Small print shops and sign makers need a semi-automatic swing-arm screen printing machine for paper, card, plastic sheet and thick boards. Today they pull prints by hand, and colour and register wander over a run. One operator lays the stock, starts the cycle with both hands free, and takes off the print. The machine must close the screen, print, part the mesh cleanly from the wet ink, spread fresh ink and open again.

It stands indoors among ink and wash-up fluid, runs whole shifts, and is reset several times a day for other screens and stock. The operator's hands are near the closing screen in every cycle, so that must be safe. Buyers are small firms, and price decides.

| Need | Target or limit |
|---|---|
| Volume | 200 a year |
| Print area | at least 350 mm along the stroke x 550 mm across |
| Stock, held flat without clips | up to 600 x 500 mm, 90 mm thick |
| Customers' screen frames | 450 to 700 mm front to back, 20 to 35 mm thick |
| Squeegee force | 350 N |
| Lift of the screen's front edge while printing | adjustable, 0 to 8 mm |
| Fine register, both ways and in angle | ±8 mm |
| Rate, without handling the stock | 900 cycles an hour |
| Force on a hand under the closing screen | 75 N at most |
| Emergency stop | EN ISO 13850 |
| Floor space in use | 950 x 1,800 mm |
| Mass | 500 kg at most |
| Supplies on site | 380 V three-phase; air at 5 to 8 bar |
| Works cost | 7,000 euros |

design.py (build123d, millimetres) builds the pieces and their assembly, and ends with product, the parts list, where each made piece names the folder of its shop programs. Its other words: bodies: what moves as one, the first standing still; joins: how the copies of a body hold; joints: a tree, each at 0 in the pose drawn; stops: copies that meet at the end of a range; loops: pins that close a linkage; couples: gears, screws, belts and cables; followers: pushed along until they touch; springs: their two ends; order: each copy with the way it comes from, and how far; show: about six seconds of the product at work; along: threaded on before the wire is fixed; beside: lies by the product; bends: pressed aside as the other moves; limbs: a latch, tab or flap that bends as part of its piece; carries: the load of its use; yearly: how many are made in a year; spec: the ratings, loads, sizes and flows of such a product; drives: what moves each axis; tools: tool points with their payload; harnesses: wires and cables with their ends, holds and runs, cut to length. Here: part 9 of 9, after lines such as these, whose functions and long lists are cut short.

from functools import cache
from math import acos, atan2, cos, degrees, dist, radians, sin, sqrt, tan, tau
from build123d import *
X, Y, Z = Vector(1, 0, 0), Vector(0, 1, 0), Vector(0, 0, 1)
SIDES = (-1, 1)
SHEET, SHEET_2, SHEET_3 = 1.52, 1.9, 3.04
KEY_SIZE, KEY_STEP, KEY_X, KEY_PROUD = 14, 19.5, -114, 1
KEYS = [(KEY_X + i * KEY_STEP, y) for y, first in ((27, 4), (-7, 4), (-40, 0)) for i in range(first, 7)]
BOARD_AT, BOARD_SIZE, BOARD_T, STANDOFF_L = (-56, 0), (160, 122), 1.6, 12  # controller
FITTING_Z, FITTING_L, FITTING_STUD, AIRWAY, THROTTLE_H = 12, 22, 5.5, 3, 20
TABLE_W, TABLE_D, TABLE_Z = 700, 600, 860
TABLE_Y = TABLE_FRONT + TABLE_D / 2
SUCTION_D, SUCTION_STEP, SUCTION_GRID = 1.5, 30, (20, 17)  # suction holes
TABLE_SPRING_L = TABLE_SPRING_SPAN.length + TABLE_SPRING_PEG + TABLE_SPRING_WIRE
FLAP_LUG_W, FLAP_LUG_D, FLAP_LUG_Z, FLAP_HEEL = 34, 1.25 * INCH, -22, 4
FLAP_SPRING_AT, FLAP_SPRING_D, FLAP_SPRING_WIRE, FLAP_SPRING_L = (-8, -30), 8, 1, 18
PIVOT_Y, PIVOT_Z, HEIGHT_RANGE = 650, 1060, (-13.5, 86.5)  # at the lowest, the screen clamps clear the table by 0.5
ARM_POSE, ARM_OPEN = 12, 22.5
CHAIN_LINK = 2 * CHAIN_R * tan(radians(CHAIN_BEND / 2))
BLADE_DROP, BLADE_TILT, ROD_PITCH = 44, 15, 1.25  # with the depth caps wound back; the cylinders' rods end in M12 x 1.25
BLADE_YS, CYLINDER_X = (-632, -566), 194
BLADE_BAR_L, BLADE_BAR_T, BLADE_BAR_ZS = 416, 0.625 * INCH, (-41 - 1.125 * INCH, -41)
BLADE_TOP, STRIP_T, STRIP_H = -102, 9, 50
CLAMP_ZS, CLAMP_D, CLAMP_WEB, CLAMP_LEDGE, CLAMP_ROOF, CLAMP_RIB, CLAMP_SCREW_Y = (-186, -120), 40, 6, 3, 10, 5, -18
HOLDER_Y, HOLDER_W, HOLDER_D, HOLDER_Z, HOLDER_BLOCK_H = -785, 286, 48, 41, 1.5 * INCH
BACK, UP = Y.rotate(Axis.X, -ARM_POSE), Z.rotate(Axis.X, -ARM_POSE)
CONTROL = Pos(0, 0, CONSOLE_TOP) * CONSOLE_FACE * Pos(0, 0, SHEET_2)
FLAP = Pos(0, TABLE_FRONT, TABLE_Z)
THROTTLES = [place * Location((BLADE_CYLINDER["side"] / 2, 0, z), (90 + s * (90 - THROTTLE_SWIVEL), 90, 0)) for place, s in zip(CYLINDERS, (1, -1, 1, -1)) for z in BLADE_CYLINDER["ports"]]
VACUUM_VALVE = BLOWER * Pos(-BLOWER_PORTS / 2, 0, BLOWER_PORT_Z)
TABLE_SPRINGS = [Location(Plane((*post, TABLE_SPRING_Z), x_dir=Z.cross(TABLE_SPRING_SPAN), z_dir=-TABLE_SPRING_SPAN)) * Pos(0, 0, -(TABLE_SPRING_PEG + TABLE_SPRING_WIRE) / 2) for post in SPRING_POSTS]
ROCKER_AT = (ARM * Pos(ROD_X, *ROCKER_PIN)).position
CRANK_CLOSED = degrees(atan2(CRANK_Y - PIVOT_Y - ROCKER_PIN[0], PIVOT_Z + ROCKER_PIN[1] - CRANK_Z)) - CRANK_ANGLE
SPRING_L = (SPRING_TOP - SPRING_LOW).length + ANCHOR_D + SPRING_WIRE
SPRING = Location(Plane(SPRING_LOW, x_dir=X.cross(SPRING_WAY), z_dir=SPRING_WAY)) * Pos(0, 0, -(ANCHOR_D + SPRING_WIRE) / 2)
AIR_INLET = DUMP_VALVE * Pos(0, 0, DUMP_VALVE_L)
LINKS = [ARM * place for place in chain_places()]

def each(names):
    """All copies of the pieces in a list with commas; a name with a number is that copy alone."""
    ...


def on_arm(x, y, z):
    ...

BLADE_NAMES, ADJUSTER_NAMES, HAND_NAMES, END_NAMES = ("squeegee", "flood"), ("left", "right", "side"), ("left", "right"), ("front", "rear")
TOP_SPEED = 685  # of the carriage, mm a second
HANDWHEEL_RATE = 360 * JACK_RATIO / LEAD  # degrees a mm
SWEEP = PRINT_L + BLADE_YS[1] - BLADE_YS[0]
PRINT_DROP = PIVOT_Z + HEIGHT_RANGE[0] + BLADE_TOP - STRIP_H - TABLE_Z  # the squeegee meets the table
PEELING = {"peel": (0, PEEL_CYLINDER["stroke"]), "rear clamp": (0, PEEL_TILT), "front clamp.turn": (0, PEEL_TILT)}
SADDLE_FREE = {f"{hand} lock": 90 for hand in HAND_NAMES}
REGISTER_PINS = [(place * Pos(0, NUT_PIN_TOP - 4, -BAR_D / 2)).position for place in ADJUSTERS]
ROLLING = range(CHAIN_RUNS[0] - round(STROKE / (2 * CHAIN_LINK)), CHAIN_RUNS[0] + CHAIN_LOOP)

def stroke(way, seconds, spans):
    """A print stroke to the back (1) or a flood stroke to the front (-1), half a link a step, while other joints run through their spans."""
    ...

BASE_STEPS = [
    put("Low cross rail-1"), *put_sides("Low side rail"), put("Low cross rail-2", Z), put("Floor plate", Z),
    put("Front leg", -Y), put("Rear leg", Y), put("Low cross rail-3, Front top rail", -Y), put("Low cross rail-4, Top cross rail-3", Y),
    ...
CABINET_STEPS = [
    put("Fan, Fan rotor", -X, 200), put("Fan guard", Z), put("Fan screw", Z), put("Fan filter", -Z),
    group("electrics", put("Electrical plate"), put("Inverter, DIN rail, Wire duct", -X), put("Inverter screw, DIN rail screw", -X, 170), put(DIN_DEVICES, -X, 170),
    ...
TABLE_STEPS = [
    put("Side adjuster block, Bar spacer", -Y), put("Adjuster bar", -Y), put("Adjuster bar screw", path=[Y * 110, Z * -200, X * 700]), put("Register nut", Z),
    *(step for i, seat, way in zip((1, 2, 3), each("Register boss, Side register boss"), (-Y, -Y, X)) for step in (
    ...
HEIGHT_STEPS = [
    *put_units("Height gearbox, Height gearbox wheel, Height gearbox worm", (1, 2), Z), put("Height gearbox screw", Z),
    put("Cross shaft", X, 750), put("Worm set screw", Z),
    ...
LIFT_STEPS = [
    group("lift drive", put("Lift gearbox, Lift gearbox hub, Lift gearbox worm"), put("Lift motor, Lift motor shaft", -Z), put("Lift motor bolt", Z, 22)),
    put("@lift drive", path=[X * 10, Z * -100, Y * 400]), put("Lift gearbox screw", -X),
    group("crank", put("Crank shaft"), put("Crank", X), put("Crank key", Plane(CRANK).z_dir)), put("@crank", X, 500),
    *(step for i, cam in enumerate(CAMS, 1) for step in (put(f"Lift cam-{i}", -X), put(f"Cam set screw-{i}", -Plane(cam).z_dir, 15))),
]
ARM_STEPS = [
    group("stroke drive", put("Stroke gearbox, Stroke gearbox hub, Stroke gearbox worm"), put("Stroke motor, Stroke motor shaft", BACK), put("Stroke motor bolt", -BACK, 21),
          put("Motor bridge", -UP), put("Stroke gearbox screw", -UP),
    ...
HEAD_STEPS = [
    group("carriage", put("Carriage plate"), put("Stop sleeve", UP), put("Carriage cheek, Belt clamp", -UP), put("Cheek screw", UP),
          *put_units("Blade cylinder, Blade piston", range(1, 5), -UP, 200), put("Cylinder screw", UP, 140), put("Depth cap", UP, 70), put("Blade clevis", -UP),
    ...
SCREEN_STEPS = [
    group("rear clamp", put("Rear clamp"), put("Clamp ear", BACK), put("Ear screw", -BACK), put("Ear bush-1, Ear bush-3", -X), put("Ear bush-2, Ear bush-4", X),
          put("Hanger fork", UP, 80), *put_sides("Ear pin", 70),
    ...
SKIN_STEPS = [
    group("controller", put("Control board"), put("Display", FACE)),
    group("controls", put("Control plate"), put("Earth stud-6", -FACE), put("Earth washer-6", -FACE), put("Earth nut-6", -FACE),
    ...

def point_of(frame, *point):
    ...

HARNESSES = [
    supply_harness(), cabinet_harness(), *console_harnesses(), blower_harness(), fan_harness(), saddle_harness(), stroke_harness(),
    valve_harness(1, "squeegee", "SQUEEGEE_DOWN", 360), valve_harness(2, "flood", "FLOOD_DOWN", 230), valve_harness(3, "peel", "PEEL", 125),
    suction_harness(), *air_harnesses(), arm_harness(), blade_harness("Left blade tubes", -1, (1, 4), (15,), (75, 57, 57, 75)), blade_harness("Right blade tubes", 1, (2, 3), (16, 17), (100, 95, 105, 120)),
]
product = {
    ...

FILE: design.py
    "loops": [
        {"between": ["rod", "arm"], "at": ROCKER_AT, "axis": X},
        {"between": [f"link {ROLLING.stop}", "carriage"], "at": point_of(LINKS[-1], 0, -CHAIN_LINK, 0), "axis": X},
        {"between": ["table", "right register"], "type": "slot", "at": REGISTER_PINS[1], "axis": Z, "along": X},
        {"between": ["table", "side register"], "type": "slot", "at": REGISTER_PINS[2], "axis": Z, "along": Y},
    ],
    "springs": [
        {"copy": "Balance spring-1", "from": ["saddle", SPRING.position], "to": ["arm", (SPRING * Pos(0, 0, SPRING_L)).position]},
        {"copy": "Flap spring-1", "from": ["table", (FLAP * Pos(*FLAP_SPRING_AT, FLAP_LUG_Z - FLAP_SPRING_L)).position], "to": ["flap", (FLAP * Pos(*FLAP_SPRING_AT, FLAP_LUG_Z)).position]},
        *({"copy": copy, "from": ["frame", place.position], "to": ["table", (place * Pos(0, 0, TABLE_SPRING_L)).position]} for copy, place in zip(each("Table spring"), TABLE_SPRINGS)),
    ],
    "followers": [{"joint": "flap plunger", "between": each("Flap plunger, Flap lug"), "toward": -1}, {"joint": "drop rods", "between": each("Drop nut-2, Peel yoke"), "toward": -1}],
    "bends": [[strip, "Connecting rod-1"] for strip in each("Brush strip")],
    "limbs": [
        {"name": f"key {i}", "of": "Key mat-1", "box": [[x + s * KEY_SIZE / 2, y + s * KEY_SIZE / 2, s * STANDOFF_L] for s in SIDES],
         "at": (CONTROL * Pos(x, y + KEY_SIZE / 2, -SHEET_2)).position, "axis": X, "range": [0, 3]} for i, (x, y) in enumerate(KEYS, 1)
    ],
    "drives": [
        {"joint": "crank", "by": each("Lift motor, Lift motor shaft"), "rated": 76, "peak": 135, "speed": 210, "brake": True},  # the gearbox's rating; 5.1 N m x 40 x 0.66
        {"joint": "carriage", "by": each("Stroke motor, Stroke motor shaft"), "rated": 460, "peak": 690, "speed": TOP_SPEED, "brake": True},  # 2.58 N m x 5 x 0.85 on a radius of 23.9
        *({"joint": name, "by": each(f"Blade cylinder-{2 * i}, Blade piston-{2 * i}"), "rated": 1050, "peak": 1680, "speed": 200} for i, name in enumerate(BLADE_NAMES, 1)),  # two cylinders, 5 and 8 bar
        {"joint": "peel", "by": each("Peel cylinder, Peel piston"), "rated": 400, "peak": 640, "speed": 20},
        {"joint": "fan", "by": each("Fan, Fan rotor"), "rated": 0.008, "peak": 0.016, "speed": 13200},
        {"joint": "blower", "by": each("Blower motor, Blower impeller"), "rated": 2.9, "peak": 6, "speed": 16800},  # 0.85 kW at 2800 rpm
    ],
    "tools": [
        {"on": "Table top-1", "at": [0, TABLE_Y, TABLE_Z], "payload_kg": 20},
        {"on": "Front clamp-1", "at": on_arm(0, HOLDER_Y, CLAMP_ZS[0] + CLAMP_LEDGE), "payload_kg": 3},  # half of the largest screen with its ink
        {"on": "Squeegee-1", "at": on_arm(0, BLADE_YS[0], BLADE_TOP - STRIP_H), "payload_kg": 0.5},
    ],
    "carries": [{"on": ["Table top-1"], "newtons": 600}],
    "beside": each("Pedal base, Pedal tread"),
    "harnesses": HARNESSES,
    "order": BASE_STEPS + TABLE_STEPS + CABINET_STEPS + HEIGHT_STEPS + LIFT_STEPS + ARM_STEPS + HEAD_STEPS + SCREEN_STEPS + SKIN_STEPS,
    "show": [
        {"move": SADDLE_FREE, "seconds": 0.2},
        {"move": {"handwheel": HEIGHT_RANGE[0] * HANDWHEEL_RATE}, "seconds": 0.5},
        {"move": {**dict.fromkeys(SADDLE_FREE, 0), "pedal": 4}, "seconds": 0.2},
        {"move": {"crank": CRANK_CLOSED, "pedal": 0}, "seconds": 0.8},
        {"move": {"squeegee": PRINT_DROP}, "seconds": 0.2},
        *stroke(1, 1.3, PEELING),
        {"move": {"squeegee": 0, "flood": BLADE_DROP, **dict.fromkeys(PEELING, 0)}, "seconds": 0.3},
        *stroke(-1, 1.4, {"crank": (CRANK_CLOSED, CRANK_CLOSED + 180)}),
        {"move": {"flood": 0}, "seconds": 0.3},
        {"move": {"crank": 360}, "seconds": 0.8},
    ],
    "spec": {
        "grams": 400000,
        "volts": 380,
        "watts": 2050,
        "size": [780, 1500, None],
        "mates": [["Arm bed-1", "rail bed 20"], ["Carriage plate-1", "square block 20 table"], ["Control plate-1", "22 hole"], ["Crank shaft-1", "keyed shaft 25"], ["Pulley shaft-1", "keyed shaft 18"],
                  ["Gearbox cheek-1", "worm box 050 drive"], ["Motor bridge-1", "worm box 040 drive"]],
        "work": [
            {"drive": "crank", "by": "motor", "out": "arm", "travel": ARM_OPEN, "newtons": 220000, "rated": 76000},
            {"drive": "carriage", "by": "motor", "out": "carriage", "travel": SWEEP, "newtons": 250, "rated": 460},
            {"drive": "squeegee", "by": "fluid", "out": "squeegee", "travel": BLADE_DROP, "newtons": 400, "rated": 1050},
        ],
        "loads": [{"on": "Blade bar-1", "newtons": 400, "way": UP, "at": on_arm(0, BLADE_YS[0], BLADE_BAR_ZS[0])}],
        "flows": [
            {"of": "air", "bar": -0.14, "in": [SUCTION_STEP / 2, TABLE_Y + SUCTION_STEP, TABLE_Z - 1], "out": point_of(VACUUM_VALVE, 0, 14, 0), "bore": 1.2},
            {"of": "air", "bar": 8, "in": point_of(AIR_INLET, 0, 0, 25), "out": point_of(THROTTLES[1], 0, FITTING_L - 12, FITTING_Z), "bore": 2},
        ],
    },
}
